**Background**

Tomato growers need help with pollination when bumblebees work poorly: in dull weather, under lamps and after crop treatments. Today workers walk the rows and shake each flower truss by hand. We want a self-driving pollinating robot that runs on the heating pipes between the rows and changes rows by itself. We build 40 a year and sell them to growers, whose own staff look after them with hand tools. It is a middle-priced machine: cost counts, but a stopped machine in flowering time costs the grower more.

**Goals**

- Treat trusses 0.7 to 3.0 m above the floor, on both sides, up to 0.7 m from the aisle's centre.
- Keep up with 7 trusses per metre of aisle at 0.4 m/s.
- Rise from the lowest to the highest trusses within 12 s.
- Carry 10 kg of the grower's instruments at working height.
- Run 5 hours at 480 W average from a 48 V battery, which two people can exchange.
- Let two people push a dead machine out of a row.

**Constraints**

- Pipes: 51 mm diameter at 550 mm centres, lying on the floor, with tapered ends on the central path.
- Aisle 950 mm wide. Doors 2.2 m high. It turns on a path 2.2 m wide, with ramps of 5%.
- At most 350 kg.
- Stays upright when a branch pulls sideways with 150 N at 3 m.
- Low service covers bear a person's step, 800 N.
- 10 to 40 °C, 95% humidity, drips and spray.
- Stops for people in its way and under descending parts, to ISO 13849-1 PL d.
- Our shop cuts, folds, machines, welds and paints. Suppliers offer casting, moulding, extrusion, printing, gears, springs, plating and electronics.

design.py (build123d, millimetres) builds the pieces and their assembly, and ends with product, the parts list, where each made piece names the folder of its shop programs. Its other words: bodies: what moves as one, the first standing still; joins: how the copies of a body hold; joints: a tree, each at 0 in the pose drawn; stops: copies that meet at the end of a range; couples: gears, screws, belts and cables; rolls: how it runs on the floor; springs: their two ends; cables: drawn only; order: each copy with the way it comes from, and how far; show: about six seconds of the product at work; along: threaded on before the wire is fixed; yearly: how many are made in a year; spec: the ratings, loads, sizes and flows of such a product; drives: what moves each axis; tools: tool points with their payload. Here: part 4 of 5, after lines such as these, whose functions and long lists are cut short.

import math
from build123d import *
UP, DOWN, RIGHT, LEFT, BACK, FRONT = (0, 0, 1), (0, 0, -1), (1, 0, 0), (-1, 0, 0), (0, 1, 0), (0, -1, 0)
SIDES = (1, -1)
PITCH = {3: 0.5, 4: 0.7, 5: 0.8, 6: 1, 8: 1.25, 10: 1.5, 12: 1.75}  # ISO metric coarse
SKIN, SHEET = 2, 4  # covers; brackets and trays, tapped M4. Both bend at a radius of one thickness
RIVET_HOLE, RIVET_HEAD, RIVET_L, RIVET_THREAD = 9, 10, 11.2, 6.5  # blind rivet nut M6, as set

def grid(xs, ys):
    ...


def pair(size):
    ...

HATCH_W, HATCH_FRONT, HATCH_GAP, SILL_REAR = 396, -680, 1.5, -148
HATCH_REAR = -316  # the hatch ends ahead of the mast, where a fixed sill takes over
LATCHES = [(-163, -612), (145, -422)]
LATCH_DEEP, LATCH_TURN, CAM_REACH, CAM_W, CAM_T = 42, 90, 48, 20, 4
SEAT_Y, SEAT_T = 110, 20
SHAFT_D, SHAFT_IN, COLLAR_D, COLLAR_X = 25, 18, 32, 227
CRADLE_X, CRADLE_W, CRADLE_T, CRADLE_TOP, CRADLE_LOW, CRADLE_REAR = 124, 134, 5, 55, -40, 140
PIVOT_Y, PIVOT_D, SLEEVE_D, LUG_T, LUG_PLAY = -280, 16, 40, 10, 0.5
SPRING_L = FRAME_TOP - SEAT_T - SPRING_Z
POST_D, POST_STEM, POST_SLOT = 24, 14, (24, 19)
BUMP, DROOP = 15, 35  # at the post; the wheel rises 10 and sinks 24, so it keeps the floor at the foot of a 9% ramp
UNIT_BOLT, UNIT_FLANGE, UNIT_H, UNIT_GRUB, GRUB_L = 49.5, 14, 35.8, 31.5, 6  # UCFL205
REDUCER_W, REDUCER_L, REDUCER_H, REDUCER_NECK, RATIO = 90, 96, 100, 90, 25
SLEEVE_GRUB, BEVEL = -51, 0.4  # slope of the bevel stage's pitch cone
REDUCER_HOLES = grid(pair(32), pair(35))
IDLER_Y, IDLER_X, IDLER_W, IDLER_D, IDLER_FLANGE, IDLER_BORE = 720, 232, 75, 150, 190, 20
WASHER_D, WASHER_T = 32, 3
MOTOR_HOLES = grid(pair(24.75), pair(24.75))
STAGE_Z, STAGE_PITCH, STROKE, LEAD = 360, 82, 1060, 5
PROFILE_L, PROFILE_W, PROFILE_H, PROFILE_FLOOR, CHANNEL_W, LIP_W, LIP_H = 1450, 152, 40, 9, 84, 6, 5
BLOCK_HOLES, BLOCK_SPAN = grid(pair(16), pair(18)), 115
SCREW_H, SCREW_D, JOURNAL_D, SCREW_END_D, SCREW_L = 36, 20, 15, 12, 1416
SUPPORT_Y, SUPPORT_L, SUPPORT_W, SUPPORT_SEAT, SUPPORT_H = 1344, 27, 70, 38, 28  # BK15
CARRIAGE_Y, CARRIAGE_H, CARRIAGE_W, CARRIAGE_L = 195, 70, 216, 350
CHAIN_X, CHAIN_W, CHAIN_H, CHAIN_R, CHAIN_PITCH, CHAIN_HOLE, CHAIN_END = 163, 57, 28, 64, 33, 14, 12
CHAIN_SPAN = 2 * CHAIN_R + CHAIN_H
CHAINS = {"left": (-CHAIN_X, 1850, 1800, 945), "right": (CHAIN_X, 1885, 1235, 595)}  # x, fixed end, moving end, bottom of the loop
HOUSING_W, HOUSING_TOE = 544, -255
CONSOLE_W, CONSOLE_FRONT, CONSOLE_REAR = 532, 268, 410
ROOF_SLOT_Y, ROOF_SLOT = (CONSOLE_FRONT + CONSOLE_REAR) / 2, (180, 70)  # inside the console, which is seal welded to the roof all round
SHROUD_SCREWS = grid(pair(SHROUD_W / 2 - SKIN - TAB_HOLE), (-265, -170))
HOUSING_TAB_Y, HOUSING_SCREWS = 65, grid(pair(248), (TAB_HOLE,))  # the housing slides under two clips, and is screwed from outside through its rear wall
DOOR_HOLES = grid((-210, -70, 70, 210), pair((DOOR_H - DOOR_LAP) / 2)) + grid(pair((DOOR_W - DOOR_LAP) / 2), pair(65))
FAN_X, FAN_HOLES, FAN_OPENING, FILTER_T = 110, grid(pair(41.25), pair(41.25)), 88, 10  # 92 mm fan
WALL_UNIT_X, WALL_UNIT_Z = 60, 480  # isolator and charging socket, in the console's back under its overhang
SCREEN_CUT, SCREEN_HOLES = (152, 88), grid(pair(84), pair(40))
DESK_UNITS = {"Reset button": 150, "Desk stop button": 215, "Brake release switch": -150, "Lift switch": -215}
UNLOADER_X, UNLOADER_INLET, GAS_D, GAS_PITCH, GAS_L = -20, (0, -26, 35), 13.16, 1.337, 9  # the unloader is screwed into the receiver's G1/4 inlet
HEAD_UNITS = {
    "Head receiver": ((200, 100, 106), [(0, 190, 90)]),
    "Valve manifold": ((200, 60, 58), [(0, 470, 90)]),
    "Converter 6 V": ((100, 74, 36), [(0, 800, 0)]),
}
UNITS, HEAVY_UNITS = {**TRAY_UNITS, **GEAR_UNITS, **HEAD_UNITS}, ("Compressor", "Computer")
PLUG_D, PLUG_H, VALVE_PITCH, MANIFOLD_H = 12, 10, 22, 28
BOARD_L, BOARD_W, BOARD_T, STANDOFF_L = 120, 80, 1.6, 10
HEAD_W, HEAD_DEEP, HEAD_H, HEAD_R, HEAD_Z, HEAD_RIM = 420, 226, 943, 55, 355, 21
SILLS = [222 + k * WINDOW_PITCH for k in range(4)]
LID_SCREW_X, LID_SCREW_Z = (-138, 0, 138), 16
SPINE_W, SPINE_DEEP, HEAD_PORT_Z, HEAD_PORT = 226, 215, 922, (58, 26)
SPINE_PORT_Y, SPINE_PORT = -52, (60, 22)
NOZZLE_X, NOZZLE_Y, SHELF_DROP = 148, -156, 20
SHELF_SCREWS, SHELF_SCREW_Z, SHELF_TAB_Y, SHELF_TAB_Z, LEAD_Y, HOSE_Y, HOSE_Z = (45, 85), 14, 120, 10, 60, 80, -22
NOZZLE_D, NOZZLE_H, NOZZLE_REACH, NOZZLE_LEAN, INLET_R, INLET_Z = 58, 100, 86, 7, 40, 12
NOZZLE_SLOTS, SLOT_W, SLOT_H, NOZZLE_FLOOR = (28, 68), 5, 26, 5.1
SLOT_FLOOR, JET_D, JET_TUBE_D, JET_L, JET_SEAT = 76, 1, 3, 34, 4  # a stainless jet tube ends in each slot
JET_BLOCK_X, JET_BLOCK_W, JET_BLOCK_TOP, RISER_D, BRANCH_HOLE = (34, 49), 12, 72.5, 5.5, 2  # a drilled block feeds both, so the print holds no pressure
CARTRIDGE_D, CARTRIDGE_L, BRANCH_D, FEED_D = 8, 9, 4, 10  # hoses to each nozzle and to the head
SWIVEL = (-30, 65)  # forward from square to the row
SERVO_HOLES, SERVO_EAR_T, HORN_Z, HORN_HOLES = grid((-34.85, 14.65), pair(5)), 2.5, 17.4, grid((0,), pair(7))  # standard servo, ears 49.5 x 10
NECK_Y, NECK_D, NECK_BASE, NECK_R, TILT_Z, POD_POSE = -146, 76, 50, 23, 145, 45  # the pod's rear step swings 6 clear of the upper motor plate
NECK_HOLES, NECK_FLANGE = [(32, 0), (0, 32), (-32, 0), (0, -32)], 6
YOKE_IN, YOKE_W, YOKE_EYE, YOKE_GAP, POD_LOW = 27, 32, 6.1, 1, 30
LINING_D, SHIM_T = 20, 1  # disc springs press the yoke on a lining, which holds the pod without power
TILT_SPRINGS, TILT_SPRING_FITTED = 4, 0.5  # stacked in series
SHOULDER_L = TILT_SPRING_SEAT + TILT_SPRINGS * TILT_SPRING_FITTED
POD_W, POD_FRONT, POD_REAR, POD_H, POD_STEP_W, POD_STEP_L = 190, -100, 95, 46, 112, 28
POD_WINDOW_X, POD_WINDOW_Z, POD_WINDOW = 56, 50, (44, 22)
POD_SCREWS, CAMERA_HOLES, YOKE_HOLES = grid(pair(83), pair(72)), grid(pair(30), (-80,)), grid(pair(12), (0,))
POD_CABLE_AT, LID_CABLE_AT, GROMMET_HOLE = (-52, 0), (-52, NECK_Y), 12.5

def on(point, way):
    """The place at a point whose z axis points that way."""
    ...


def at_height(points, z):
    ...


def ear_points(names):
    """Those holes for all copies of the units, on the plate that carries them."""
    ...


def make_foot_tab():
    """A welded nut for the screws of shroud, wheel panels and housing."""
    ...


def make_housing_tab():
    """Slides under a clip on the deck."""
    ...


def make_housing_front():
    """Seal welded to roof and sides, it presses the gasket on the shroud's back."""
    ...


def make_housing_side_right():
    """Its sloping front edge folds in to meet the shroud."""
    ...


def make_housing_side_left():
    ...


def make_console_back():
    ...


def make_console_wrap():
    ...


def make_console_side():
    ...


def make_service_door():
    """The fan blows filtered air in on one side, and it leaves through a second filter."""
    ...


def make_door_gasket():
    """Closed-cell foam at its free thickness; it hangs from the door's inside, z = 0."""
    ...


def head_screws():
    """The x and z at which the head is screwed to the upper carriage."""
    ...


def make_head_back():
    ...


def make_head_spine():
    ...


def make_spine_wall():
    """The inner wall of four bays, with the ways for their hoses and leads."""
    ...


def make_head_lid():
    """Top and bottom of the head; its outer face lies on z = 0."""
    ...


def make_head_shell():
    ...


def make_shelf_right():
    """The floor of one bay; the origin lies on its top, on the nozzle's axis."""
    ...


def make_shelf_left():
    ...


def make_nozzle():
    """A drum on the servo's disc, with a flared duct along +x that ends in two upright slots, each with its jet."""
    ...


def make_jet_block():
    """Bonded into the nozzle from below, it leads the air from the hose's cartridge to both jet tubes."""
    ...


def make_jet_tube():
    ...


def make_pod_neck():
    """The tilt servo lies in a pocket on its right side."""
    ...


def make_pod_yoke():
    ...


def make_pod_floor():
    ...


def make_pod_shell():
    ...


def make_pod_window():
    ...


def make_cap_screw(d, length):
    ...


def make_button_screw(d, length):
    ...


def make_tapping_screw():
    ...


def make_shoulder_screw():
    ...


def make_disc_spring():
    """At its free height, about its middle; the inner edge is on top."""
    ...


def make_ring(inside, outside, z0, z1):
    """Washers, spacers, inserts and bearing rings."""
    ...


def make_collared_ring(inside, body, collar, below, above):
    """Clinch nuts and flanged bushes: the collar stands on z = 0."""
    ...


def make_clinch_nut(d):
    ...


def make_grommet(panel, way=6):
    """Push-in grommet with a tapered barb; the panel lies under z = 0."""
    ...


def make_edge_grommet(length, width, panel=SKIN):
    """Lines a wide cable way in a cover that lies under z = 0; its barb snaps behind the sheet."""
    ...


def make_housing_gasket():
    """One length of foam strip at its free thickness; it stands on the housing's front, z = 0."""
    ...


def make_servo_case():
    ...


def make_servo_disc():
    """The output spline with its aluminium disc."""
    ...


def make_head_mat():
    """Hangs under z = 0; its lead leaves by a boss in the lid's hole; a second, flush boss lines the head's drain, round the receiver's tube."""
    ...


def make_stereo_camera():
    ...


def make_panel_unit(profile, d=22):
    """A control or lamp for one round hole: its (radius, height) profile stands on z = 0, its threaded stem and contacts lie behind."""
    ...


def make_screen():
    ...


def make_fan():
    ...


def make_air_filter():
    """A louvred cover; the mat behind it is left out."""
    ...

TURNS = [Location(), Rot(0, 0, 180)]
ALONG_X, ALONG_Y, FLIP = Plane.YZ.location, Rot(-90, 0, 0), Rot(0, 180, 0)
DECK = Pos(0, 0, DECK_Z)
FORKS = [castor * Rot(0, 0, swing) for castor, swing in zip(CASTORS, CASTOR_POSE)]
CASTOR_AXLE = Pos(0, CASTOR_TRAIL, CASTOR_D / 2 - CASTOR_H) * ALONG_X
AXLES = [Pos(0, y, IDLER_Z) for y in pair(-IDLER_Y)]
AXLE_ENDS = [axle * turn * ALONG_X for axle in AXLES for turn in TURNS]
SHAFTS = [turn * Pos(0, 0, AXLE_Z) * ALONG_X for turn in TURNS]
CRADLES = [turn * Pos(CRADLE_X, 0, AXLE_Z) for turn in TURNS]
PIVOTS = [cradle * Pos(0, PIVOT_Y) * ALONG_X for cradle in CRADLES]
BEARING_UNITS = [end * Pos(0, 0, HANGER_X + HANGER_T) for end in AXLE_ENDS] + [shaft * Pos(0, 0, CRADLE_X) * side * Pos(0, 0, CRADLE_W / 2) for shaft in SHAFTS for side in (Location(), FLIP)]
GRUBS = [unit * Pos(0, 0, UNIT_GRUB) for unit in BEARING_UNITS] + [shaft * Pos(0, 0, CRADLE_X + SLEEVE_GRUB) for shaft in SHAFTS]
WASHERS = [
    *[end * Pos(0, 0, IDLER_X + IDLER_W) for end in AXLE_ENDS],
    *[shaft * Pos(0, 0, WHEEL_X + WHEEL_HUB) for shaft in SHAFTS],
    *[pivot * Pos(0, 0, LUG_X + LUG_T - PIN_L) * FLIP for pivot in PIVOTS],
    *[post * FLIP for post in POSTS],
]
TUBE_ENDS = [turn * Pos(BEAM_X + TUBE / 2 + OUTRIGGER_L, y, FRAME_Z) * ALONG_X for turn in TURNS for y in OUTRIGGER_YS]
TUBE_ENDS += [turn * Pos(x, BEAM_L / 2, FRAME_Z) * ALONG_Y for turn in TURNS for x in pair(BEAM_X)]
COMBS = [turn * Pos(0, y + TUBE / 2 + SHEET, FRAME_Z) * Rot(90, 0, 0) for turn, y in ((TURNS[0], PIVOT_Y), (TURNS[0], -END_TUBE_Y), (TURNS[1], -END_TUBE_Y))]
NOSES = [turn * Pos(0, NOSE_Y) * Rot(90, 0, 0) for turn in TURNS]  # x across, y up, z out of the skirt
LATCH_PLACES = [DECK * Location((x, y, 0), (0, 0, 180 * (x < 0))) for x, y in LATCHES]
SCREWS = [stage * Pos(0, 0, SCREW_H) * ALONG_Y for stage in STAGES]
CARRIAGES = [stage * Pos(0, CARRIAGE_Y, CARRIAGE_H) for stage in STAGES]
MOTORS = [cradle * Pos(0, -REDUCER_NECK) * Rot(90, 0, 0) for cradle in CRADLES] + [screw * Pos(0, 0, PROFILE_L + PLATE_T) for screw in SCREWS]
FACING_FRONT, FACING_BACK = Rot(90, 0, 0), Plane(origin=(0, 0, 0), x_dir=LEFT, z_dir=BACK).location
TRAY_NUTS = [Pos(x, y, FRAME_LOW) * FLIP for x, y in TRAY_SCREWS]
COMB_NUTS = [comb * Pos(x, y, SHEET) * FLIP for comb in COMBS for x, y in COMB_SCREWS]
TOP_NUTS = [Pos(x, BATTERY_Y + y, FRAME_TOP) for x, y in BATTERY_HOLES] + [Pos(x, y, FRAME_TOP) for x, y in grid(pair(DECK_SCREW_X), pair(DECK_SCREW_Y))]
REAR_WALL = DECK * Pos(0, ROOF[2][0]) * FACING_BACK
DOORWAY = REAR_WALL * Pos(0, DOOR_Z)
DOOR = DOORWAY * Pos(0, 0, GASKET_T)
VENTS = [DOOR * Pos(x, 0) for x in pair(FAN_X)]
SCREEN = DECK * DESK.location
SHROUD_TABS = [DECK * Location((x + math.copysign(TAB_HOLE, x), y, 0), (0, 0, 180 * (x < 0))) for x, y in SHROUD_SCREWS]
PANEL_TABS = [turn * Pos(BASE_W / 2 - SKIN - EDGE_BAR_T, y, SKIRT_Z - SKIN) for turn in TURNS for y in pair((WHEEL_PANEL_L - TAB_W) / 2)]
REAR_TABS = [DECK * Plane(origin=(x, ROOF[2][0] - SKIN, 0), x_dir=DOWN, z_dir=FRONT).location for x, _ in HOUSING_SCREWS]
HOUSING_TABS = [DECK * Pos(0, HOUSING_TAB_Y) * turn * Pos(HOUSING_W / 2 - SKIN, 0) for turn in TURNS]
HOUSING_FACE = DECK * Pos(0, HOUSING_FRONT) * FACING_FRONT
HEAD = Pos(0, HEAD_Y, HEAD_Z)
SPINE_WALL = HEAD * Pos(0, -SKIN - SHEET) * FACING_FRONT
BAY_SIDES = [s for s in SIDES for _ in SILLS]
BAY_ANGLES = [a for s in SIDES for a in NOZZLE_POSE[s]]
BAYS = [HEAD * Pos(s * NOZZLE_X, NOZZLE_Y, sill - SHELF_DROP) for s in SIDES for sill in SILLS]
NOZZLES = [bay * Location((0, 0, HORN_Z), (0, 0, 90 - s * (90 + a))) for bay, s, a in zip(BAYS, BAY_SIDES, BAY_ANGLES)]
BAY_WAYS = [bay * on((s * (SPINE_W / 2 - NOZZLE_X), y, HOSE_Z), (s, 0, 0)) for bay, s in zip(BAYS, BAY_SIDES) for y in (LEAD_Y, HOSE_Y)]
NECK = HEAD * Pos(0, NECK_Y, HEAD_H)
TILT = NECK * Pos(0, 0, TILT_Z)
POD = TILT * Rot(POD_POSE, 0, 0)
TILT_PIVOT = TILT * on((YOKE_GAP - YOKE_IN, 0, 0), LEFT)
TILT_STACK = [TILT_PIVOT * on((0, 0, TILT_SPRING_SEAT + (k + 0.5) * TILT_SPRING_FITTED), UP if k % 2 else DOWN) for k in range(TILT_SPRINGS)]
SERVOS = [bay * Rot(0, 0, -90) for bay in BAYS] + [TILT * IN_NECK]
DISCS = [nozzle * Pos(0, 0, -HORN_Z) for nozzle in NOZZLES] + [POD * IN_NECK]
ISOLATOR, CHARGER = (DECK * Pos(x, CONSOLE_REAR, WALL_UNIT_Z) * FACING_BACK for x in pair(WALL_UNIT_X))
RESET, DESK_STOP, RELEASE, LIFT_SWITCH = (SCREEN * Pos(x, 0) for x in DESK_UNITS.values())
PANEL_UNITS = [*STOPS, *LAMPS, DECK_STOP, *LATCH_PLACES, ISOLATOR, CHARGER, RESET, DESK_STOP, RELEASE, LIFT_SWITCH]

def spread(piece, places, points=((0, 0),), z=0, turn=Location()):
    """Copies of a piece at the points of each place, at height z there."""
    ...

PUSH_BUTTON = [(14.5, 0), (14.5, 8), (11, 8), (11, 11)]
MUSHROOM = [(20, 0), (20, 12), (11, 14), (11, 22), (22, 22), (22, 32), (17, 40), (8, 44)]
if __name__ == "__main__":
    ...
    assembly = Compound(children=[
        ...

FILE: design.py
        HOUSING_FACE * make_housing_front(),  # Housing front-1
        HOUSING_FACE * make_housing_gasket(),  # Housing gasket-1
        DECK * Pos(HOUSING_W / 2, 0) * make_housing_side_right(),  # Housing side right-1
        DECK * Pos(-HOUSING_W / 2, 0) * make_housing_side_left(),  # Housing side left-1
        *spread(make_foot_tab(), SHROUD_TABS + PANEL_TABS + REAR_TABS),  # Foot tab
        *spread(make_cap_screw(6, 10), [DECK], SHROUD_SCREWS, -SKIN, FLIP),  # Tab screw
        *spread(make_housing_tab(), HOUSING_TABS),  # Housing tab
        *spread(make_cap_screw(6, 16), [REAR_WALL], HOUSING_SCREWS),  # Housing screw
        DECK * make_console_wrap(),  # Console wrap-1
        DECK * make_console_back(),  # Console back-1
        *spread(make_console_side(), [DECK], grid(pair((CONSOLE_W - SKIN) / 2), (0,))),  # Console side
        SCREEN * make_screen(),  # Touch screen-1
        *spread(make_clinch_nut(3), [SCREEN], SCREEN_HOLES, -SKIN, FLIP),  # Screen nut
        *spread(make_button_screw(3, 10), [SCREEN], SCREEN_HOLES, 5),  # Screen screw
        RESET * make_panel_unit(PUSH_BUTTON),  # Reset button-1
        LIFT_SWITCH * make_panel_unit([(14.5, 0), (14.5, 8), (11, 8), (11, 20)]),  # Lift switch-1
        DESK_STOP * make_panel_unit(MUSHROOM),  # Desk stop button-1
        RELEASE * make_panel_unit([(14.5, 0), (14.5, 8), (9, 8), (9, 14)]),  # Brake release switch-1
        ISOLATOR * make_panel_unit([(22, 0), (22, 6), (10, 8), (10, 16), (19, 16), (19, 28)]),  # Isolator-1
        CHARGER * make_panel_unit([(16, 0), (16, 4), (13, 4), (13, 18)]),  # Charging socket-1
        DOOR * make_service_door(),  # Service door-1
        DOOR * make_door_gasket(),  # Door gasket-1
        *spread(make_clinch_nut(4), [DOORWAY], DOOR_HOLES, -SKIN, FLIP),  # Door nut
        *spread(make_button_screw(4, 10), [DOOR], DOOR_HOLES, SKIN),  # Door screw
        VENTS[0] * make_fan(),  # Fan-1
        *spread(make_air_filter(), VENTS, z=SKIN),  # Air filter
        *spread(make_clinch_nut(4), VENTS[1:], FAN_HOLES, 0, FLIP),  # Filter nut
        *spread(make_button_screw(4, 20), VENTS, FAN_HOLES, SKIN + FILTER_T),  # Filter screw
        HEAD * make_head_back(),  # Head back-1
        HEAD * Pos(CHAIN_X, 0, HEAD_PORT_Z) * FACING_BACK * make_edge_grommet(*HEAD_PORT),  # Head grommet-1
        HEAD * make_head_spine(),  # Head spine-1
        *spread(make_spine_wall(), [HEAD], grid(pair((SPINE_W - SHEET) / 2), (0,))),  # Spine wall
        HEAD * Pos(SPINE_W / 2, SPINE_PORT_Y, HEAD_PORT_Z) * ALONG_X * make_edge_grommet(*SPINE_PORT, SHEET),  # Spine grommet-1
        *spread(make_grommet(SHEET, BRANCH_D + 0.2), BAY_WAYS),  # Bay grommet
        *spread(make_head_lid(), [HEAD * FLIP, HEAD * Pos(0, 0, HEAD_H)]),  # Head lid
        HEAD * make_head_mat(),  # Switching mat-1
        *spread(make_cap_screw(6, 16), [SPINE_WALL], head_screws()),  # Head screw
        HEAD * make_head_shell(),  # Head shell-1
        *spread(make_button_screw(4, 6), [HEAD * FACING_FRONT], grid(LID_SCREW_X, (LID_SCREW_Z, HEAD_H - LID_SCREW_Z)), HEAD_DEEP),  # Shell screw
        *spread(make_button_screw(4, 6), [bay * on((s * (HEAD_W / 2 - NOZZLE_X), SHELF_TAB_Y, SHELF_TAB_Z), (s, 0, 0)) for bay, s in zip(BAYS, BAY_SIDES)]),  # Shell screw
        *spread(make_shelf_right(), BAYS[:4]),  # Shelf right
        *spread(make_shelf_left(), BAYS[4:]),  # Shelf left
        *spread(make_button_screw(4, 8), [bay * on((s * (SPINE_W / 2 + SHEET - NOZZLE_X), y, SHELF_SCREW_Z), (s, 0, 0)) for bay, s in zip(BAYS, BAY_SIDES) for y in SHELF_SCREWS]),  # Shelf screw with thread lock
        *spread(make_servo_case(), SERVOS),  # Servo case
        *spread(make_servo_disc(), DISCS),  # Servo disc
        *spread(make_cap_screw(4, 8), SERVOS[:8], SERVO_HOLES, SERVO_EAR_T),  # Servo screw
        *spread(make_nozzle(), NOZZLES),  # Nozzle
        *spread(make_jet_block(), NOZZLES),  # Jet block
        *spread(make_jet_tube(), [nozzle * ALONG_X for nozzle in NOZZLES], grid((0,), NOZZLE_SLOTS), JET_BLOCK_X[1] - JET_SEAT),  # Jet tube
        *spread(make_cap_screw(3, 8), NOZZLES, HORN_HOLES, NOZZLE_FLOOR),  # Nozzle screw
        *spread(make_collared_ring(BRANCH_D, CARTRIDGE_D, CARTRIDGE_D + 2, CARTRIDGE_L, 5), NOZZLES, [(INLET_R, 0)], INLET_Z, FLIP),  # Hose cartridge
        *spread(make_grommet(SHEET), [HEAD], [(0, NECK_Y), LID_CABLE_AT], HEAD_H),  # Lid grommet
        NECK * make_pod_neck(),  # Pod neck-1
        *spread(make_cap_screw(4, 10), [NECK], NECK_HOLES, NECK_FLANGE),  # Neck screw with thread lock
        TILT_PIVOT * make_ring(5, 6, -6, 0),  # Neck insert-1
        TILT_PIVOT * make_ring(6.2, LINING_D, 0, YOKE_GAP),  # Friction washer-1
        TILT_PIVOT * Pos(0, 0, YOKE_GAP + SHEET) * make_ring(6.1, 12, 0, SHIM_T),  # Tilt shim-1
        *[place * make_disc_spring() for place in TILT_STACK],  # Tilt disc spring
        TILT_PIVOT * Pos(0, 0, SHOULDER_L) * make_shoulder_screw(),  # Tilt shoulder screw-1
        *spread(make_tapping_screw(), SERVOS[8:], SERVO_HOLES, SERVO_EAR_T),  # Tapping screw
        *spread(make_tapping_screw(), [POD], POD_SCREWS, POD_LOW, FLIP),  # Tapping screw
        POD * make_pod_yoke(),  # Pod yoke-1
        *spread(make_button_screw(3, 8), DISCS[8:], HORN_HOLES, HORN_Z + SHEET),  # Disc screw
        *spread(make_button_screw(3, 6), [POD], CAMERA_HOLES, POD_LOW, FLIP),  # Pod screw
        POD * make_pod_floor(),  # Pod floor-1
        *spread(make_button_screw(4, 6), [POD], YOKE_HOLES, POD_LOW + SKIN),  # Yoke screw
        POD * Pos(*POD_CABLE_AT, POD_LOW + SKIN) * make_grommet(SKIN),  # Pod grommet-1
        POD * make_stereo_camera(),  # Stereo camera-1
        POD * make_pod_shell(),  # Pod shell-1
        *spread(make_pod_window(), [POD * FACING_FRONT], grid(pair(POD_WINDOW_X), (POD_WINDOW_Z,)), -POD_FRONT - SKIN),  # Pod window
    ])


# The product

GREEN, BLACK, STEEL, ALLOY = "#139a34 paint", "black plastic", "bright steel", "aluminium"
S235, C45, SOFT_ALLOY, HARD_ALLOY = "mild steel S235", "steel C45", "aluminium 5052-H32", "aluminium 6061-T6"


def of(name, *numbers):
    return [f"{name}-{k}" for k in numbers or (1,)]


def lot(name, count, k=0):
    """The k-th lot of so many copies."""
    return of(name, *range(k * count + 1, (k + 1) * count + 1))


def spot(place, point=(0, 0, 0)):
    return [round(v, 3) for v in (place * Pos(*point)).position]


def way(place, direction=UP):
    return [round(v, 5) for v in (place * Pos(*direction)).position - place.position]


def made(material, finish, *names, **more):
    return {name: {"folder": name.lower().replace(" ", "_"), "material": material, "finish": finish, **more} for name in names}


def standard(size, *names):
    """Screws are plated against the damp, but for those that lie in the guides' grease."""
    plated = size.startswith(("ISO4762", "ISO7380"))
    return {name: {"bought": size, **({"finish": "zinc steel"} if plated and name not in ("Rail screw", "Block screw") else {})} for name in names}


def bought(name, material, finish, grams, *threads):
    return {"bought": name, "material": material, "finish": finish, "grams": grams, **({"threads": [t for group in threads for t in group]} if threads else {})}


def tapped(d, points, into, depth, pitch=None, male=False):
    return [{"male": male, "d": d, "pitch": pitch or PITCH[d], "from": list(p), "to": [a + depth * b for a, b in zip(p, into)]} for p in points]


def stud(d, z, length, pitch=None):
    return tapped(d, [(0, 0, z)], DOWN, length, pitch, True)


def nut_thread(d, height, pitch=None):
    return tapped(d, [(0, 0, 0)], UP, height, pitch)


MOTOR = "servo motor 48 V 400 W, 1.27 N m, 3000 rpm, 60 mm frame, with absolute encoder and 1.5 N m spring brake"
REDUCER = "right-angle planetary reducer 25:1, 90 N m, clamp hub 14, hollow output 25"
BALL_SCREW = "ball screw and nut 20 x 5, thread 1344 long, 15.2 kN"
SERVO = "digital servo 6 V, 2 N m, 270 deg, sealed, steel gears, with potentiometer and aluminium disc"
CASTOR = "pressed steel castor, polyurethane wheel 100 x 32, holes 80 x 60, 150 kg"
FLOOR_WHEEL = "drive wheel 250 x 50, polyurethane on aluminium, bore 25 with keyway"
BEARING_UNIT = "oval flanged bearing unit UCFL205, shaft 25, with grub screws"
SUPPORT = "ball screw support bearing unit BK15, paired angular contact, with lock nut"
LIFT_CHAIN, HEAD_CHAIN = (f"energy chain 28 x 57, radius 64, {links} links with end brackets" for links in (55, 60))
LATCH = "flush quarter-turn latch 40 x 40, sealed, grip adjustable from 38 to 46"
STOP_BUTTON = "emergency stop button, mushroom 44 on stem M22, twist release, 2 NC"
PANEL_THREAD = stud(22, 0, 15, 1.5)

PIECES = {
    **made(S235, "black paint", "Beam", "Cross tube", "Outrigger", "Castor post", "Castor pad", "Axle hanger", "Pivot lug", "Mast seat", "Spring post", "Cradle", "Pivot sleeve"),
    **made(S235, "black paint", "Mast foot", "Column", "Gusset", "Cross plate", "Tie bar", "Side stay", "End stay"),
    **made(C45, "zinc steel", "Pivot pin", "Drive shaft", "Idler axle"),
    **made("spring steel", "blackened steel", "Cradle spring"),
    **made("acetal (POM)", BLACK, "Idler wheel", "Harness comb"),
    **made(SOFT_ALLOY, GREEN, "Skirt half", "Deck", "Hatch", "Sill plate", "Recess cup", "Side bar", "Wheel panel", "Wedge clip"),
    **made("aluminium 6063-T6", GREEN, "Hatch rib", "End bar"),
    **made(SOFT_ALLOY, ALLOY, "Tray", "Sensor bracket", "Equipment plate", "Mast cap", "Scanner plate"),
    **made(SOFT_ALLOY, ALLOY, "Mast cover", inside="black paint"),
    **made(SOFT_ALLOY, GREEN, "Mast liner", "Shroud wrap", "Shroud back", "Shroud side", "Foot tab", "Housing tab", "Housing roof", "Housing side right", "Housing side left"),
    **made(SOFT_ALLOY, GREEN, "Console wrap", "Console back", "Console side", "Service door", "Chain arm", "Housing front", "Drip rail"),
    **made(SOFT_ALLOY, GREEN, "Head back", "Head spine", "Spine wall", "Head lid", "Head shell", "Shelf right", "Shelf left", "Pod floor"),
    **made(SOFT_ALLOY, "black anodised", "Pod yoke", "Chain spacer"),
    **made("aluminium 6063-T6", ALLOY, "Lift profile"),
    **made(HARD_ALLOY, ALLOY, "Carriage plate", "Striker bar", "Clamp bar", "Nut bracket", "Rail drum", "Jet block"),
    **made("stainless steel 304", STEEL, "Jet tube"),
    **made("TPU", "black rubber", "Drum tyre"),
    **made("foam", "black rubber", "Door gasket"),
    **made(HARD_ALLOY, "black anodised", "Motor plate", "Bearing plate"),
    **made("ASA", GREEN, "Nozzle"),
    **made("PA12", GREEN, "Pod neck", "Pod shell"),
    **made("acrylic", "clear", "Pod window"),
    **made("FR4", "green", "IO board"),
    **standard("ISO4762 M3x8", "Nozzle screw"),
    **standard("ISO4762 M3x25", "Switch screw"),
    **standard("ISO4762 M4x6", "Unit screw with thread lock"),
    **standard("ISO4762 M4x8", "Depth camera screw", "Servo screw"),
    **standard("ISO4762 M4x10", "Neck screw with thread lock"),
    **standard("ISO4762 M5x12", "Block screw"),
    **standard("ISO4762 M5x16", "Motor screw", "Rail screw", "Striker screw"),
    **standard("ISO4762 M5x20", "Gland plate screw"),
    **standard("ISO4762 M6x10", "Tab screw"),
    **standard("ISO4762 M6x12", "Plate screw"),
    **standard("ISO4762 M6x16", "Nut bracket screw", "Head screw", "Tray screw", "Housing screw"),
    **standard("ISO4762 M6x20", "Nut screw", "Clamp screw", "Battery screw", "Tongue screw"),
    **standard("ISO4762 M6x40", "Support screw"),
    **standard("ISO4762 M8x16", "Reducer screw", "End screw with thread lock"),
    **standard("ISO4762 M8x20", "Castor screw"),
    **standard("ISO4762 M10x25", "Foot screw"),
    **standard("ISO7380 M3x6", "Board screw", "Pod screw"),
    **standard("ISO7380 M3x8", "Disc screw"),
    **standard("ISO7380 M3x10", "Screen screw", "Scanner screw"),
    **standard("ISO7380 M4x6", "Bracket screw", "Shell screw", "Yoke screw"),
    **standard("ISO7380 M4x8", "Shelf screw with thread lock"),
    **standard("ISO7380 M4x10", "Door screw"),
    **standard("ISO7380 M4x20", "Filter screw"),
    **standard("ISO7380 M5x8", "Chain screw"),
    **standard("ISO7380 M5x10", "Cam screw"),
    **standard("ISO7380 M5x12", "Arm screw with thread lock"),
    **standard("ISO7380 M5x16", "Spacer screw"),
    **standard("ISO7380 M5x20", "End plate screw"),
    **standard("ISO7380 M6x10", "Wheel panel screw"),
    **standard("ISO7380 M6x16", "Deck screw", "Cover screw"),
    **standard("ISO7380 M6x20", "Profile screw", "Comb screw"),
    **standard("ISO4026 M6x6", "Grub screw"),
    **standard("TAPPING 2.9x9.5", "Tapping screw"),
    **standard("CLINCH M3", "Screen nut", "Scanner nut"),
    **standard("CLINCH M4", "Door nut", "Filter nut", "Skirt nut"),
    **standard("CLINCH M5", "Liner nut"),
    **standard("ISO2338 5x20", "End dowel"),
    **standard("INSERT M5x6", "Neck insert"),
    **standard("ISO2338 10x20", "Foot dowel"),
    **standard("BEARING 6002", "Foot bearing inner ring", "Foot bearing outer ring"),
    "Castor nut": bought("nylon-insert lock nut DIN 985 M8", "zinc steel", "zinc steel", 5, nut_thread(8, 8)),
    "Bearing nut": bought("nylon-insert lock nut DIN 985 M12", "zinc steel", "zinc steel", 16, nut_thread(12, 12)),
    "Bearing bolt": bought("flange bolt DIN 6921 M12 x 35, 8.8", "zinc steel", "zinc steel", 52, stud(12, 0, 35)),
    "Tilt shoulder screw": bought("shoulder screw 6 x 8, M5", "stainless steel 304", STEEL, 4, stud(5, -SHOULDER_L, 6)),
    "Rivet nut": bought("blind rivet nut M6, reduced head, sheet 0.5-3", "zinc steel", "zinc steel", 3.4, tapped(6, [(0, 0, -RIVET_L)], UP, RIVET_THREAD)),
    "Circlip": bought("shaft circlip DIN 471 15 x 1, groove 14.3 x 1.1", "spring steel", "blackened steel", 0.7),
    "Comb washer": bought("large washer DIN 9021, 6.4 x 18 x 1.6", "zinc steel", "zinc steel", 3),
    "Support washer": bought("serrated safety washer VS 6, 6.4 x 10 x 1", "spring steel", "zinc steel", 0.4),
    "End washer": bought("shaft end washer 9 x 32 x 3", "zinc steel", "zinc steel", 17),
    "Tilt shim": bought("shim ring DIN 988 6 x 12 x 1", "steel", STEEL, 0.7),
    "Tilt disc spring": {**bought("disc spring DIN 2093 C, 12.5 x 6.2 x 0.35, stainless", "stainless spring steel 1.4310", STEEL, 0.25), "flexible": True},
    "Friction washer": bought("friction washer 6.2 x 20 x 1, self-adhesive", "phenolic friction lining", BLACK, 0.5),
    "Board standoff": bought("hexagon standoff M3 x 10, male-female", "brass", "brass", 2, stud(3, 0, 5), tapped(3, [(0, 0, STANDOFF_L)], DOWN, 7)),
    "Switch flag": bought("hexagon standoff M6 x 36, male-female", "zinc steel", "zinc steel", 24, stud(6, 0, 8)),
    "Panel nut": bought("panel nut M22 x 1.5", "brass", "chrome", 9, nut_thread(22, 5, 1.5)),
    "Pilot lamp nut": bought("panel nut M8 x 0.75", "brass", "chrome", 1, nut_thread(8, 3, 0.75)),
    "Pipe sensor nut": bought("panel nut M18 x 1", "brass", "chrome", 8, nut_thread(18, 4, 1)),
    "Tube plug": bought("ribbed plug for square tube 40 x 40 x 3", "LDPE", BLACK, 9),
    "Column plug": bought("ribbed plug for flat tube 100 x 40 x 2", "LDPE", BLACK, 22),
    "Lid grommet": bought("open grommet, bore 6, for a 12.5 hole in 4 mm sheet", "rubber", "black rubber", 1),
    "Pod grommet": bought("open grommet, bore 6, for a 12.5 hole in 2 mm sheet", "rubber", "black rubber", 1),
    "Port grommet": bought("edge grommet for a 66 hole in 2 mm sheet", "rubber", "black rubber", 4),
    "Head grommet": bought("edge grommet for a slot 58 x 26 in 2 mm sheet", "rubber", "black rubber", 3),
    "Deck grommet": bought("slit membrane grommet for a slot 96 x 18 in 2 mm sheet, eight ways", "rubber", "black rubber", 7),
    "Housing gasket": bought("self-adhesive closed-cell EPDM foam strip 12 x 10, 1430 long", "foam", "black rubber", 22),
    "Roof grommet": bought("edge grommet for a slot 180 x 70 in 2 mm sheet", "rubber", "black rubber", 9),
    "Cable gland plate": bought("split cable gland plate 144 x 144 with three rows of sealing lips, IP54", "PA6", BLACK, 150),
    "Plate grommet": bought("edge grommet for a slot 150 x 40 in 4 mm sheet", "rubber", "black rubber", 8),
    "Spine grommet": bought("edge grommet for a slot 60 x 22 in 4 mm sheet", "rubber", "black rubber", 3),
    "Bay grommet": bought("split grommet, bore 4, for a 12.5 hole in 4 mm sheet", "rubber", "black rubber", 1),
    "Key": bought("parallel key DIN 6885 A 8 x 7 x 56", C45, STEEL, 24),
    "Pivot bush": bought("flanged sintered bush 16 x 22 x 16, flange 28 x 3", "sintered bronze", "bronze", 24),

    "Castor plate": bought(CASTOR, "zinc steel", "zinc steel", 295),
    "Castor fork": bought(CASTOR, "zinc steel", "zinc steel", 304),
    "Castor wheel": bought(CASTOR, "polyurethane on nylon", BLACK, 198),
    "Bearing unit housing": bought(BEARING_UNIT, "cast iron", "dark grey paint", 540),
    "Bearing unit ring": bought(BEARING_UNIT, "bearing steel 100Cr6", STEEL, 86, tapped(6, [(0, -SHAFT_D / 2, UNIT_GRUB)], FRONT, 4.3)),
    "Floor wheel centre": bought(FLOOR_WHEEL, "aluminium", ALLOY, 2000),
    "Floor wheel tyre": bought(FLOOR_WHEEL, "polyurethane", "black rubber", 640),
    "Reducer housing": bought(REDUCER, "aluminium", ALLOY, 2400, tapped(8, at_height(REDUCER_HOLES, REDUCER_H / 2), DOWN, 16), tapped(5, [(x, -REDUCER_NECK, z) for x, z in MOTOR_HOLES], BACK, 12)),
    "Reducer input": bought(REDUCER, "steel", STEEL, 300),
    "Reducer output": bought(REDUCER, "steel", STEEL, 800, tapped(6, [(0, -SHAFT_D / 2, SLEEVE_GRUB)], FRONT, 7.5)),
    "Motor stator": bought(MOTOR, "aluminium and steel", "black paint", 1350),
    "Motor rotor": bought(MOTOR, "steel", STEEL, 450),
    "Guide rail": bought("profile rail 20, 1440 long", "bearing steel", "ground steel", 3180),
    "Guide block": bought("profile rail carriage block 20, standard, with wipers, 17.8 kN", "bearing steel", "ground steel", 300, tapped(5, at_height(BLOCK_HOLES, CARRIAGE_H - PROFILE_H), DOWN, 6.5)),
    "Ball screw": bought(BALL_SCREW, "bearing steel", STEEL, 3200, tapped(JOURNAL_D, [(0, 0, SUPPORT_Y + SUPPORT_L)], UP, 13, 1, True)),
    "Ball nut": bought(BALL_SCREW, "bearing steel", "grey steel", 338),
    "Screw support housing": bought(SUPPORT, "steel", "blackened steel", 480),
    "Screw support bearing": bought(SUPPORT, "bearing steel", STEEL, 80, tapped(JOURNAL_D, [(0, 0, SUPPORT_L)], UP, 10, 1)),
    "Coupling": bought("jaw coupling 34 x 52, clamp hubs 12 and 14 with keyways, 7 N m", "aluminium", ALLOY, 110),
    "Buffer": bought("polyurethane buffer 20 x 20, 90 Shore A, stud M6", "polyurethane rubber", "black rubber", 10, stud(6, 0, 10)),
    "Limit switch": bought("inductive limit switch 24 V, 5 mm range, block 20 x 18 x 30", "PBT", "#2f8fd0 plastic", 25),
    "Lift chain fixed run": bought(LIFT_CHAIN, "PA6", BLACK, 570),
    "Lift chain moving run": bought(LIFT_CHAIN, "PA6", BLACK, 430, tapped(5, [(x, -CHAIN_SPAN, CHAINS["left"][2] - CHAIN_END) for x in pair(CHAIN_HOLE)], BACK, 6)),
    "Head chain fixed run": bought(HEAD_CHAIN, "PA6", BLACK, 780),
    "Head chain moving run": bought(HEAD_CHAIN, "PA6", BLACK, 320, tapped(5, [(x, -CHAIN_SPAN, CHAINS["right"][2] - CHAIN_END) for x in pair(CHAIN_HOLE)], BACK, 6)),
    "Servo case": bought(SERVO, "PA6-GF30", BLACK, 58),
    "Servo disc": bought(SERVO, "aluminium", ALLOY, 7, tapped(3, at_height(HORN_HOLES, HORN_Z), DOWN, 3)),
    "Hose cartridge": bought("push-in cartridge fitting for 4 mm hose, body 8", "brass and acetal", "#2f8fd0 plastic", 2.5),
    "Stereo camera": bought("stereo camera, 112 mm baseline, PoE 4 W", "aluminium", BLACK, 170, tapped(3, at_height(CAMERA_HOLES, POD_LOW + SKIN), UP, 6)),
    "Depth camera": bought("time-of-flight depth camera 12 V 8 W, IP65", "aluminium", BLACK, 650),
    "Laser scanner": bought("2D laser scanner 12 V 2 W, 270 deg, with scan data, four field sets picked by two inputs, and self-resetting field outputs", "PC", BLACK, 130),
    "Pipe sensor": bought("ultrasonic proximity sensor M18, 24 V, 20 to 150 mm", "brass", "chrome", 70, stud(18, 0, 38, 1)),
    "End stop button": bought("low emergency stop button, mushroom 30 on stem M22, twist release, 2 NC", "PA6", "#e2452c plastic", 45, PANEL_THREAD),
    "Deck stop button": bought(STOP_BUTTON, "PA6", "red plastic", 60, PANEL_THREAD),
    "Desk stop button": bought(STOP_BUTTON, "PA6", "red plastic", 60, PANEL_THREAD),
    "Brake release switch": bought("key switch 22 mm, 3 positions, key free in the middle one only, 2 NO + 2 NC", "PA6", BLACK, 60, PANEL_THREAD),
    "Switching mat": bought("pressure-sensitive switching mat 408 x 214 x 10, 24 V, four-wire, trips under 100 N, self-adhesive", "polyurethane rubber", "#139a34 plastic", 900),
    "Work lamp": bought("LED work lamp 24 V 2 W, 74 mm, stem M22", "PC", BLACK, 90, PANEL_THREAD),
    "Pilot lamp": bought("pilot lamp 8 mm, 24 V 0.3 W", "PC", "orange plastic", 4, stud(8, 0, 5.5, 0.75)),
    "Reset button": bought("push button 22 mm, 1 NO", "PA6", "blue plastic", 30, PANEL_THREAD),
    "Lift switch": bought("hold-to-run selector switch 22 mm, up and down, springs back to the middle, 2 NO each way", "PA6", "white plastic", 45, PANEL_THREAD),
    "Isolator": bought("battery isolator switch 60 V 100 A, one-hole mount", "PA6", "red plastic", 110, PANEL_THREAD),
    "Charging socket": bought("touch-proof charging socket 60 V 25 A, 2 poles and pilot contacts, with cap", "zinc", "chrome", 50, PANEL_THREAD),
    "Latch": bought(LATCH, "zinc", "chrome", 85, stud(22, 0, 20, 1.5)),
    "Latch spindle": bought(LATCH, "zinc", "chrome", 30, tapped(5, [(0, 0, -LATCH_DEEP - 3.5)], UP, 12)),
    "Latch cam": bought("cam 48 long for a quarter-turn latch", "zinc steel", "zinc steel", 30),
    "Touch screen": bought("touch screen 6.5 inch, 12 V 5 W, IP65 front with gasket", "ABS", BLACK, 380),
    "Fan": bought("fan 92 x 25, 24 V 2 W, with finger guard", "PBT", BLACK, 95, tapped(4, at_height(FAN_HOLES, 0), DOWN, 25)),
    "Air filter": bought("filter cover with mat for a 92 mm fan, IP54", "ABS", BLACK, 40),
    "Battery": bought("lithium iron phosphate battery 48 V 60 Ah, sealed, with gasketed flange, protection board and thermistor", "steel case", "dark blue paint", 28000),
    "Reserve battery": bought("buffer battery module 24 V 1.3 Ah, with charger, two switched pairs of outputs with 2 A fuses, protection board and thermistor", "aluminium case", "grey paint", 450),
    "Servo drive": bought("servo drive 48 V, 12 A, 36 A peak, RS-485, with brake output, 24 V inputs for brake release and rescue supply, and safe torque off, stop, direction and speed", "aluminium", "black paint", 450),
    "Converter 24 V": bought("DC-DC converter 48 V to 24 V 10 A", "aluminium", ALLOY, 400),
    "Converter 12 V": bought("DC-DC converter 48 V to 12 V 8 A", "aluminium", ALLOY, 190),
    "Converter 6 V": bought("potted DC-DC converter 48 V to 6 V 25 A, current-limited", "aluminium", ALLOY, 440),
    "Main contactor": bought("DC contactor 60 V 150 A, coil 24 V 3 W", "PA6", BLACK, 320),
    "Main fuse": bought("fuse 58 V 100 A in a covered holder", "PA6", BLACK, 110),
    "Charge fuse": bought("fuse 58 V 25 A in a covered holder", "PA6", BLACK, 45),
    "Fuse block": bought("covered fuse block 58 V with negative bus: fuses of 80 A and 10 A", "PA6", BLACK, 170),
    "Drive fuse block": bought("covered fuse block 58 V with negative bus: five fuses of 20 A and one of 5 A", "PA6", BLACK, 240),
    "Control fuse block": bought("covered fuse block 32 V with negative bus: three fuses of 1 A and two of 2 A", "PA6", BLACK, 90),
    "Air receiver": bought("air receiver 2.5 litres, 10 bar, with safety valve, automatic drain and pressure transducer", "aluminium", ALLOY, 1400,
                           tapped(GAS_D, [(UNLOADER_X, 0, UNITS["Air receiver"][0][2] + PLUG_H)], DOWN, GAS_L + 3, GAS_PITCH)),
    "Unloader valve": bought("continuous-run pilot unloader with check valve and silencer, G1/4, opens at 6 bar and whenever the flow stops", "brass", "brass", 160, stud(GAS_D, 0, GAS_L, GAS_PITCH)),
    "Head receiver": bought("air receiver 1.3 litres, 10 bar, with automatic drain", "aluminium", ALLOY, 640),
    "Compressor": bought("enclosed oil-free brushless compressor 48 V 550 W, continuous duty, 80 l/min at 4 bar, 7 bar at most, with its speed controller, fused fan output and rubber mounts", "aluminium", "grey paint", 6500),
    "Aftercooler": bought("aftercooler for 100 l/min of compressed air, 10 bar, 6 W/K, with guarded fan 48 V 2 W", "aluminium", ALLOY, 650),
    "Computer": bought("fanless industrial computer 12 V 45 W, with PoE and RS-485", "aluminium", "dark grey paint", 1500),
    "Safety relay": bought("programmable two-channel safety relay 24 V, two supplies, 20 inputs, 20 transistor outputs, four contacts of 6 A, RS-485, manual or automatic reset for each input", "PA6", "yellow plastic", 600),
    "Regulator": bought("filter regulator 0.5 to 6 bar, 800 l/min, with automatic drain and 24 V dump valve", "aluminium", "grey paint", 380),
    "Valve manifold": bought("manifold with eight fast solenoid valves 24 V 2 W, 50 Hz", "aluminium", ALLOY, 1100),
}

# Screws without a lock nut are set with medium thread lock; those that clamp plastic have a nylon patch instead

HALVES, LIFTS = ("right", "left"), ("lower", "upper")
BAY_NAMES = [f"{half} nozzle {k + 1}" for half in HALVES for k in range(len(SILLS))]
SWITCH_NUMBERS = ((1, 2), (3, 4, 5))


def fixed_in_stage(k):
    """What stands still in one lift module."""
    singles = [f"{name}-{k + 1}" for name in ("Lift profile", "Screw support housing", "Foot bearing outer ring", "Bearing plate", "Motor plate")]
    lots = [("Guide rail", 2), ("Rail screw", 48), ("Support washer", 4), ("Support screw", 4), ("End plate screw", 8), ("End dowel", 4), ("Buffer", 4)]
    switches = [c for n in SWITCH_NUMBERS[k] for c in of("Limit switch", n) + lot("Switch screw", 2, n - 1)]
    return singles + [c for name, count in lots for c in lot(name, count, k)] + switches + of("Motor stator", k + 3) + lot("Motor screw", 4, k + 2)


def carried_in_stage(k):
    lots = [("Carriage plate", 1), ("Ball nut", 1), ("Nut bracket", 1), ("Switch flag", 1), ("Guide block", 4), ("Nut screw", 4), ("Block screw", 16), ("Nut bracket screw", 4), ("Striker bar", 2), ("Striker screw", 4)]
    return [c for name, count in lots for c in lot(name, count, k)]


def lots(k, **counts):
    """Lot k of several pieces; an underscore in a name stands for a space."""
    return [c for name, count in counts.items() for c in lot(name.replace("_", " "), count, k)]


def end_fixing(*numbers):
    return of("End washer", *numbers) + of("End screw with thread lock", *numbers)


def unit_screws(names):
    owners = [name for name in UNITS for _ in ear_points([name])]
    return of("Unit screw with thread lock", *[k for k, name in enumerate(owners, 1) if name in names])


def unit_copies(names):
    return [c for name in names for c in lot(name, len(UNITS[name][1]))]


BODIES = {"frame": of("Beam"), "hatch": lots(0, Hatch=1, Hatch_rib=4, Latch=2) + of("Panel nut", 6, 7)}
for k in range(len(LATCHES)):
    BODIES[f"latch {k + 1}"] = lots(k, Latch_spindle=1, Latch_cam=1, Cam_screw=1)
for k, half in enumerate(HALVES):
    BODIES[f"{half} cradle"] = lots(k, Cradle=1, Pivot_sleeve=1, Pivot_bush=2, Reducer_housing=1, Reducer_screw=4, Motor_stator=1, Motor_screw=4) + lots(k + 2, Bearing_unit_housing=2, Bearing_bolt=4, Bearing_nut=4)
    BODIES[f"{half} wheel"] = lots(k, Drive_shaft=1, Key=2, Reducer_output=1, Rail_drum=1, Drum_tyre=1, Floor_wheel_centre=1, Floor_wheel_tyre=1) + lots(k + 2, Bearing_unit_ring=2, Grub_screw=2) + of("Grub screw", k + 9) + end_fixing(k + 5)
    BODIES[f"{half} rotor"] = lots(k, Motor_rotor=1, Reducer_input=1)
for k, end in enumerate(("front", "rear")):
    BODIES[f"{end} idler"] = lots(k, Idler_axle=1, Idler_wheel=2, Bearing_unit_ring=2, Grub_screw=2) + end_fixing(2 * k + 1, 2 * k + 2)
for k in range(1, 5):
    BODIES[f"castor fork {k}"], BODIES[f"castor wheel {k}"] = of("Castor fork", k), of("Castor wheel", k)
for k, lift in enumerate(LIFTS):
    BODIES[f"{lift} screw"] = lots(k, Ball_screw=1, Screw_support_bearing=1, Foot_bearing_inner_ring=1, Circlip=1, Coupling=1) + of("Motor rotor", k + 3)
BODIES["upper stage"] = carried_in_stage(0) + fixed_in_stage(1) + of("Profile screw", 11, 12, 13, 14) + of("Chain screw", 5, 6) + lots(0, Clamp_bar=2, Clamp_screw=8, Chain_arm=1, Arm_screw_with_thread_lock=2, Lift_chain_moving_run=1)
BODIES["head"] = (
    carried_in_stage(1)
    + lots(0, Head_back=1, Head_grommet=1, Head_spine=1, Spine_wall=2, Head_lid=2, Head_screw=8, Head_shell=1, Shell_screw=14, Shelf_right=4, Shelf_left=4, Shelf_screw_with_thread_lock=16, Servo_case=9, Servo_screw=32)
    + lots(0, Head_chain_moving_run=1, Chain_spacer=1, Spacer_screw=2, Lid_grommet=2, Pod_neck=1, Neck_screw_with_thread_lock=4, Neck_insert=1, Tilt_shoulder_screw=1, Tapping_screw=4)
    + lots(1, IO_board=1, Board_standoff=4, Board_screw=4)
    + lots(0, Spine_grommet=1, Bay_grommet=16, Switching_mat=1, Friction_washer=1, Tilt_shim=1, Tilt_disc_spring=TILT_SPRINGS)
    + unit_copies(HEAD_UNITS)
    + unit_screws(HEAD_UNITS)
)
for k, name in enumerate(BAY_NAMES):
    BODIES[name] = lots(k, Nozzle=1, Servo_disc=1, Nozzle_screw=2, Jet_block=1, Jet_tube=2, Hose_cartridge=1)
BODIES["pod"] = lots(0, Pod_shell=1, Pod_yoke=1, Pod_floor=1, Pod_grommet=1, Pod_screw=2, Disc_screw=2, Yoke_screw=2, Stereo_camera=1, Pod_window=2) + of("Servo disc", 9) + lot("Tapping screw", 4, 1)


def joined(how, ones, others):
    """Each of the ones to its own partner, or all to a single one."""
    return [[a, b, how] for a, b in zip(ones, others * len(ones) if len(others) == 1 else others)]


# Frame and mast are MIG welded; the sheet covers are TIG welded and ground flush, those round the electrics in unbroken seams
JOINS = [
    *[j for beam in of("Beam", 1, 2) for j in joined("weld", lot("Cross tube", 4) + lot("Mast seat", 2), [beam])],
    *joined("weld", lot("Outrigger", 4) + of("Axle hanger", 1, 3) + of("Pivot lug", 1), of("Beam", 1)),
    *joined("weld", lot("Outrigger", 4, 1) + of("Axle hanger", 2, 4) + of("Pivot lug", 3), of("Beam", 2)),
    *joined("weld", of("Pivot lug", 2, 4), of("Cross tube", 1, 3)),
    *joined("weld", lot("Castor post", 4), of("Outrigger", 1, 2, 6, 5)),
    *joined("weld", lot("Castor pad", 4), lot("Castor post", 4)),
    *joined("weld", lot("Spring post", 2), lot("Mast seat", 2)),
    *joined("weld", lot("Side stay", 4) + lot("End stay", 4), of("Beam", 1, 1, 2, 2) + of("Cross tube", 2, 2, 4, 4)),
    *joined("weld", of("Skirt half", 1, 2), of("Deck")),
    *[j for k, half in enumerate(lot("Skirt half", 2), 1) for j in joined("weld", lot("Side bar", 2) + of("End bar", k), [half])],
    *joined("weld", lot("Hatch rib", 4), of("Hatch")),
    *joined("weld", lot("Side bar", 2) + of("Foot tab", 9, 10) + of("Wedge clip", 5, 6), of("Deck")),
    *joined("weld", lot("Foot tab", 4, 1), of("Side bar", 1, 1, 2, 2)),
    *joined("weld", lot("Wedge clip", 4), of("Wheel panel", 1, 1, 2, 2)),
    *joined("weld", lot("Recess cup", 4), of("Skirt half", 1, 1, 2, 2)),
    *joined("weld", lot("Column", 2) + lot("Gusset", 2), of("Mast foot")),
    *joined("weld", lot("Gusset", 2), lot("Column", 2)),
    *[j for column in lot("Column", 2) for j in joined("weld", lot("Cross plate", 5) + lot("Tie bar", 3), [column])],
    *joined("weld", of("Mast cap"), of("Mast cover")),
    *joined("weld", lot("Shroud side", 2) + of("Shroud back"), of("Shroud wrap")),
    *joined("weld", lot("Shroud side", 2) + of("Drip rail"), of("Shroud back")),
    *joined("weld", lot("Foot tab", 4), of("Shroud side", 1, 1, 2, 2)),
    *joined("weld", of("Housing tab", 1) + of("Housing roof") + of("Housing front"), of("Housing side right")),
    *joined("weld", of("Housing tab", 2) + of("Housing roof") + of("Housing front"), of("Housing side left")),
    *joined("weld", lot("Console side", 2) + of("Console back"), of("Console wrap")),
    *joined("weld", lot("Console side", 2), of("Console back")),
    *joined("weld", lot("Console side", 2) + of("Console wrap") + of("Console back") + of("Housing front"), of("Housing roof")),
    *[j for wall in lot("Spine wall", 2) for j in joined("weld", of("Head spine") + of("Head back"), [wall])],
    *[j for lid in lot("Head lid", 2) for j in joined("weld", lot("Spine wall", 2), [lid])],
    *joined("weld", lot("Pivot sleeve", 2), lot("Cradle", 2)),
    *joined("press", lot("Pivot bush", 4), of("Pivot sleeve", 1, 1, 2, 2)),
    # rivet nuts are upset behind the wall
    *joined("crimp", lot("Rivet nut", 24), of("Beam", 1, 1, 2, 2) + of("Cross tube", 1, 1, 2, 2, 4, 4) + of("Beam", 1, 1, 2, 2) + of("Outrigger", 4, 3, 7, 8) + of("Column", 1, 1, 1, 2, 2, 2)),
    *joined("press", lot("Tube plug", 12) + lot("Column plug", 2), lot("Outrigger", 8) + of("Beam", 1, 2, 2, 1) + lot("Column", 2)),
    *joined("press", lot("Foot dowel", 2), lot("Mast seat", 2)),
    *joined("press", lot("Liner nut", 4), of("Mast liner")),
    *joined("press", lot("End dowel", 8), of("Lift profile", 1, 1, 1, 1, 2, 2, 2, 2)),
    *joined("press", lot("Door nut", len(DOOR_HOLES)), of("Housing roof")),
    *joined("press", lot("Filter nut", 4), of("Service door")),
    *joined("press", lot("Scanner nut", 4), of("Deck")),
    *joined("press", lot("Screen nut", 4), of("Console wrap")),
    *joined("press", lot("Skirt nut", 8), of("Skirt half", 1, 1, 1, 1, 2, 2, 2, 2)),
    *joined("press", lot("Foot bearing inner ring", 2), lot("Ball screw", 2)),
    *joined("snap", lot("Circlip", 2), lot("Ball screw", 2)),
    *joined("glue", lot("Jet block", 8), lot("Nozzle", 8)),
    *[j for k in range(len(NOZZLES)) for j in joined("glue", lots(k, Hose_cartridge=1, Jet_tube=2), of("Jet block", k + 1))],  # epoxy; each nozzle is leak tested at 6 bar
    *joined("press", of("Neck insert"), of("Pod neck")),  # melted in with a hot tip
    *joined("clamp", lot("Reducer input", 2) + lot("Coupling", 2), lot("Motor rotor", 4)),
    *joined("clamp", lot("Coupling", 2), lot("Ball screw", 2)),
    *joined("glue", lot("Pod window", 2), of("Pod shell")),
    *joined("glue", lot("Drum tyre", 2), lot("Rail drum", 2)),
    *joined("glue", of("Cross tube") + lot("Beam", 2), of("Sill plate")),  # bedded in polyurethane sealant
    *joined("glue", of("Shroud back"), of("Mast cover")),  # likewise, with a bead along the shroud's top
    *joined("glue", of("Housing gasket"), of("Housing front")),
    *joined("glue", of("Door gasket") + of("Switching mat") + of("Friction washer"), of("Service door") + of("Head lid") + of("Pod neck")),
]


def joint(name, kind, parent, child, place, axis=None, **more):
    return {"name": name, "type": kind, "on": parent, "moves": child, "at": spot(place), "axis": axis or way(place), **more}


def drive(name, stator, rotor, rated, peak, speed, brake):
    return {"joint": name, "by": [stator, rotor], "rated": rated, "peak": peak, "speed": speed, "brake": brake}


def cradle_swing(face, gap, d):
    """The angle at which a level face of the cradle, so high over its pivot, meets the rim of a stop on the post."""
    reach = SEAT_Y - PIVOT_Y + d / 2
    return round(math.degrees(math.atan2(face + gap, reach) - math.asin(face / math.hypot(reach, face + gap))), 2)


# A cradle rises to the post's shoulder; over a dip it sinks to the post's washer
BUMP_ANGLE, DROOP_ANGLE = cradle_swing(CRADLE_TOP, BUMP, POST_D), cradle_swing(CRADLE_TOP - CRADLE_T, -DROOP, WASHER_D)
JOINTS, COUPLES, DRIVES, STOPS_MET, SPRINGS = [], [], [], [], []
for k, half in enumerate(HALVES):
    cradle, wheel, rotor, n = f"{half} cradle", f"{half} wheel", f"{half} rotor", k + 1
    JOINTS += [joint(cradle, "hinge", "frame", cradle, PIVOTS[k], range=[DROOP_ANGLE, BUMP_ANGLE]), joint(wheel, "hinge", cradle, wheel, CRADLES[k], RIGHT), joint(rotor, "hinge", cradle, rotor, MOTORS[k])]
    COUPLES.append({"follows": rotor, "drive": wheel, "ratio": RATIO, "between": [f"Reducer input-{n}", f"Reducer output-{n}"], "unit": True})
    DRIVES.append(drive(wheel, f"Motor stator-{n}", f"Motor rotor-{n}", 29, 87, 720, True))
    STOPS_MET += [{"joint": cradle, "at": at, "between": [f"Cradle-{n}", stop]} for at, stop in ((BUMP_ANGLE, f"Spring post-{n}"), (DROOP_ANGLE, f"End washer-{n + 8}"))]
    SPRINGS.append({"copy": f"Cradle spring-{n}", "from": [cradle, spot(CRADLES[k], (0, SEAT_Y, CRADLE_TOP))], "to": ["frame", spot(CRADLES[k], (0, SEAT_Y, CRADLE_TOP + SPRING_L))]})
for end, axle in zip(("front", "rear"), AXLES):
    JOINTS.append(joint(f"{end} idler", "hinge", "frame", f"{end} idler", axle, RIGHT))
for k, castor in enumerate(FORKS, 1):
    JOINTS += [joint(f"castor fork {k}", "hinge", "frame", f"castor fork {k}", castor), joint(f"castor wheel {k}", "hinge", f"castor fork {k}", f"castor wheel {k}", castor * CASTOR_AXLE)]
for k, (lift, parent, child) in enumerate(zip(LIFTS, ("frame", "upper stage"), ("upper stage", "head"))):
    JOINTS += [joint(f"{lift} lift", "slide", parent, child, CARRIAGES[k], UP, range=[0, STROKE]), joint(f"{lift} screw", "hinge", parent, f"{lift} screw", SCREWS[k])]
    COUPLES.append({"follows": f"{lift} screw", "drive": f"{lift} lift", "ratio": -360 / LEAD, "between": [f"Ball screw-{k + 1}", f"Ball nut-{k + 1}"], "unit": True})
    STOPS_MET += [{"joint": f"{lift} lift", "at": at, "between": [f"Carriage plate-{k + 1}", f"Buffer-{4 * k + n}"]} for at, n in ((0, 1), (STROKE, 3))]
    DRIVES.append(drive(f"{lift} lift", f"Motor stator-{k + 3}", f"Motor rotor-{k + 3}", 1400, 4200, 120, True))  # 1440 rpm, of 1740 that the screw may turn
for k, (name, side, angle) in enumerate(zip(BAY_NAMES, BAY_SIDES, BAY_ANGLES)):
    JOINTS.append(joint(name, "hinge", "head", name, NOZZLES[k], (0, 0, -side), range=[end - angle for end in SWIVEL]))
    DRIVES.append(drive(name, f"Servo case-{k + 1}", f"Servo disc-{k + 1}", 0.65, 2, 300, False))
JOINTS.append(joint("pod tilt", "hinge", "head", "pod", TILT, LEFT, range=[0, 2 * POD_POSE], holds_by=["Friction washer-1", "Pod yoke-1"]))
DRIVES.append(drive("pod tilt", "Servo case-9", "Servo disc-9", 0.65, 2, 200, False))
UNLATCHED = {f"latch {k + 1}": LATCH_TURN for k in range(len(LATCHES))}
JOINTS.append(joint("hatch", "slide", "frame", "hatch", DECK * Pos(0, (HATCH_FRONT + HATCH_REAR) / 2), UP, range=[0, LATCH_DEEP + 20], comes_out=True, holds_by="hand", after={**UNLATCHED, "upper lift": 500}))
STOPS_MET.append({"joint": "hatch", "at": 0, "between": ["Hatch-1", "Beam-1"]})
for k, (name, place) in enumerate(zip(UNLATCHED, LATCH_PLACES), 1):  # the spindle's O-ring keeps it where it is turned
    JOINTS.append(joint(name, "hinge", "hatch", name, place, range=[0, LATCH_TURN], holds_by=[f"Latch-{k}", f"Latch spindle-{k}"]))
    STOPS_MET += [{"joint": name, "at": at, "between": [f"Latch spindle-{k}", f"Latch-{k}"]} for at in (0, LATCH_TURN)]


def put(copies, come=None, travel=30):
    return {"put": copies, **({"from": list(come), "travel": travel} if come else {})}


def group(name, steps, come, travel):
    """Steps done aside, and the way in for what they give."""
    return [{"group": name, "steps": steps}, put([f"@{name}"], come, travel)]


def each(copies, places, travel=30, direction=UP):
    """Copies that come in along their places' axes, those of one direction together."""
    ways = [tuple(way(place, direction)) for place in places]
    return [put([c for c, w in zip(copies, ways) if w == come], come, travel) for come in dict.fromkeys(ways)]


def end_steps(*numbers):
    places = [WASHERS[n - 1] for n in numbers]
    return each(of("End washer", *numbers), places) + each(of("End screw with thread lock", *numbers), places)


def bearing_bolt_steps(n):
    """The nuts are held from below while the bolts go in."""
    return [put(lot("Bearing nut", 2, n - 1), DOWN, 60), put(lot("Bearing bolt", 2, n - 1), way(BEARING_UNITS[n - 1]), 36), grub_step(n)]


def grub_step(n):
    return put(of("Grub screw", n), way(GRUBS[n - 1], FRONT), 60)


def bearing_unit(n):
    return of("Bearing unit housing", n) + of("Bearing unit ring", n)


def panel_steps(copy, nut, *parts):
    place = PANEL_UNITS[nut - 1]
    return [put([copy, *parts], way(place), 50), put(of("Panel nut", nut), way(place, DOWN), 50)]


def desk_steps(name, nut):
    """The nut goes in through the screen's opening."""
    moves = ((DOWN, 40), (LEFT, DESK_UNITS[name]), (UP, 80))
    return [put(of(name), way(SCREEN), 50), {"put": of("Panel nut", nut), "path": [[n * c for c in way(SCREEN, d)] for d, n in moves]}]


def wall_steps(name, nut):
    """The nut comes up through the roof's slot."""
    return [put(of(name), BACK, 50), {"put": of("Panel nut", nut), "path": [[0, ROOF_SLOT_Y - CONSOLE_REAR, 0], [0, 0, -WALL_UNIT_Z - 30]]}]


def wheel_panel_steps(k):
    name, out = f"{HALVES[k]} wheel panel", way(TURNS[k], RIGHT)
    return [
        {"group": name, "steps": [put(of("Wheel panel", k + 1)), put(lot("Wedge clip", 2, k), way(TURNS[k], LEFT))]},
        {"put": [f"@{name}"], "path": [[0, 0, -15], [50 * c for c in out]]},
        put(lot("Wheel panel screw", 2, k), DOWN),
    ]


FRAME_STEPS = [
    put(of("Beam", 1)),
    put(lot("Cross tube", 4) + lot("Mast seat", 2), LEFT),
    put(of("Beam", 2), LEFT),
    put(lot("Outrigger", 8), UP, 50),
    put(lot("Castor post", 4) + lot("Axle hanger", 4) + lot("Pivot lug", 4) + lot("Spring post", 2) + lot("Side stay", 4) + lot("End stay", 4), DOWN, 40),
    put(lot("Castor pad", 4), DOWN),
    *each(lot("Tube plug", 12), TUBE_ENDS),
    *each(lot("Rivet nut", 18), TRAY_NUTS + COMB_NUTS + TOP_NUTS),
    *each(lot("Harness comb", 3), COMBS, direction=DOWN),
    *each(lot("Comb washer", 6), COMB_NUTS),
    *each(lot("Comb screw", 6), COMB_NUTS),
    put(lot("Foot dowel", 2), UP),
    put(lots(0, Castor_plate=4, Castor_fork=4, Castor_wheel=4), DOWN),
    put(lot("Castor screw", 16), UP),
    *[{"put": [c for n in range(8) for c in of("Castor nut", 2 * n + 1 + k)], "path": [[0, 0, -12], [0, 45 * s, 0], [0, 0, -130]]} for k, s in enumerate(SIDES)],
]


def idler_steps(k):
    steps = [put(of("Idler axle", k + 1), RIGHT, 2 * (IDLER_X + IDLER_W))]
    for n in (2 * k + 1, 2 * k + 2):
        out = way(AXLE_ENDS[n - 1])
        steps += [put(bearing_unit(n), out, 120), *bearing_bolt_steps(n), put(of("Idler wheel", n), out, 80), *end_steps(n)]
    return steps


def drive_steps(k):
    out, back, outer, inner = way(SHAFTS[k]), way(SHAFTS[k], DOWN), 2 * k + 5, 2 * k + 6
    shaft = [
        put(of("Drive shaft", k + 1)),
        put(bearing_unit(outer), back, 220),
        put(lot("Key", 2, k), way(SHAFTS[k], RIGHT)),
        put(lots(k, Reducer_housing=1, Reducer_input=1, Reducer_output=1), back, 160),
        put(of("Motor stator", k + 1) + of("Motor rotor", k + 1), way(MOTORS[k]), 40),
        put(lot("Motor screw", 4, k), way(MOTORS[k]), 160),
    ]
    cradle = [
        put(of("Cradle", k + 1)),
        put(of("Pivot sleeve", k + 1), out, CRADLE_W + 5),
        put(of("Pivot bush", 2 * k + 1), out),
        put(of("Pivot bush", 2 * k + 2), back),
        *group(f"{HALVES[k]} shaft", shaft, DOWN, 110),
        put(lot("Reducer screw", 4, k), UP),
        put(bearing_unit(inner), back, 50),
        *bearing_bolt_steps(outer),
        *bearing_bolt_steps(inner),
        grub_step(k + 9),
    ]
    return [put(of("Cradle spring", k + 1), DOWN, 150), *group(f"{HALVES[k]} drive", cradle, DOWN, 160), put(of("Pivot pin", k + 1), out, 170), *end_steps(k + 7), *end_steps(k + 9)]


def wheel_steps(k):
    """Drum and wheel go on, and come off, through the arch in the skirt."""
    out = way(SHAFTS[k])
    return [
        *group(f"{HALVES[k]} drum", [put(of("Rail drum", k + 1)), put(of("Drum tyre", k + 1), out, 90)], out, 160),
        put(lots(k, Floor_wheel_centre=1, Floor_wheel_tyre=1), out, 80),
        *end_steps(k + 5),
        *wheel_panel_steps(k),
    ]


def nose_steps(k):
    out, back = way(NOSES[k]), way(NOSES[k], DOWN)
    return [
        *panel_steps(f"End stop button-{k + 1}", k + 1),
        *panel_steps(f"Work lamp-{k + 1}", k + 3),
        put(lot("Skirt nut", 4, k), back),
        put(of("Depth camera", k + 1), out, 50),
        *[step for n in (2 * k + 1, 2 * k + 2) for step in group(f"pipe sensor {n}", [put(of("Sensor bracket", n)), put(of("Pipe sensor", n), UP, 120), put(of("Pipe sensor nut", n), DOWN, 45)], DOWN, 160)],
        put(lots(k, Depth_camera_screw=4, Bracket_screw=4), out),
    ]
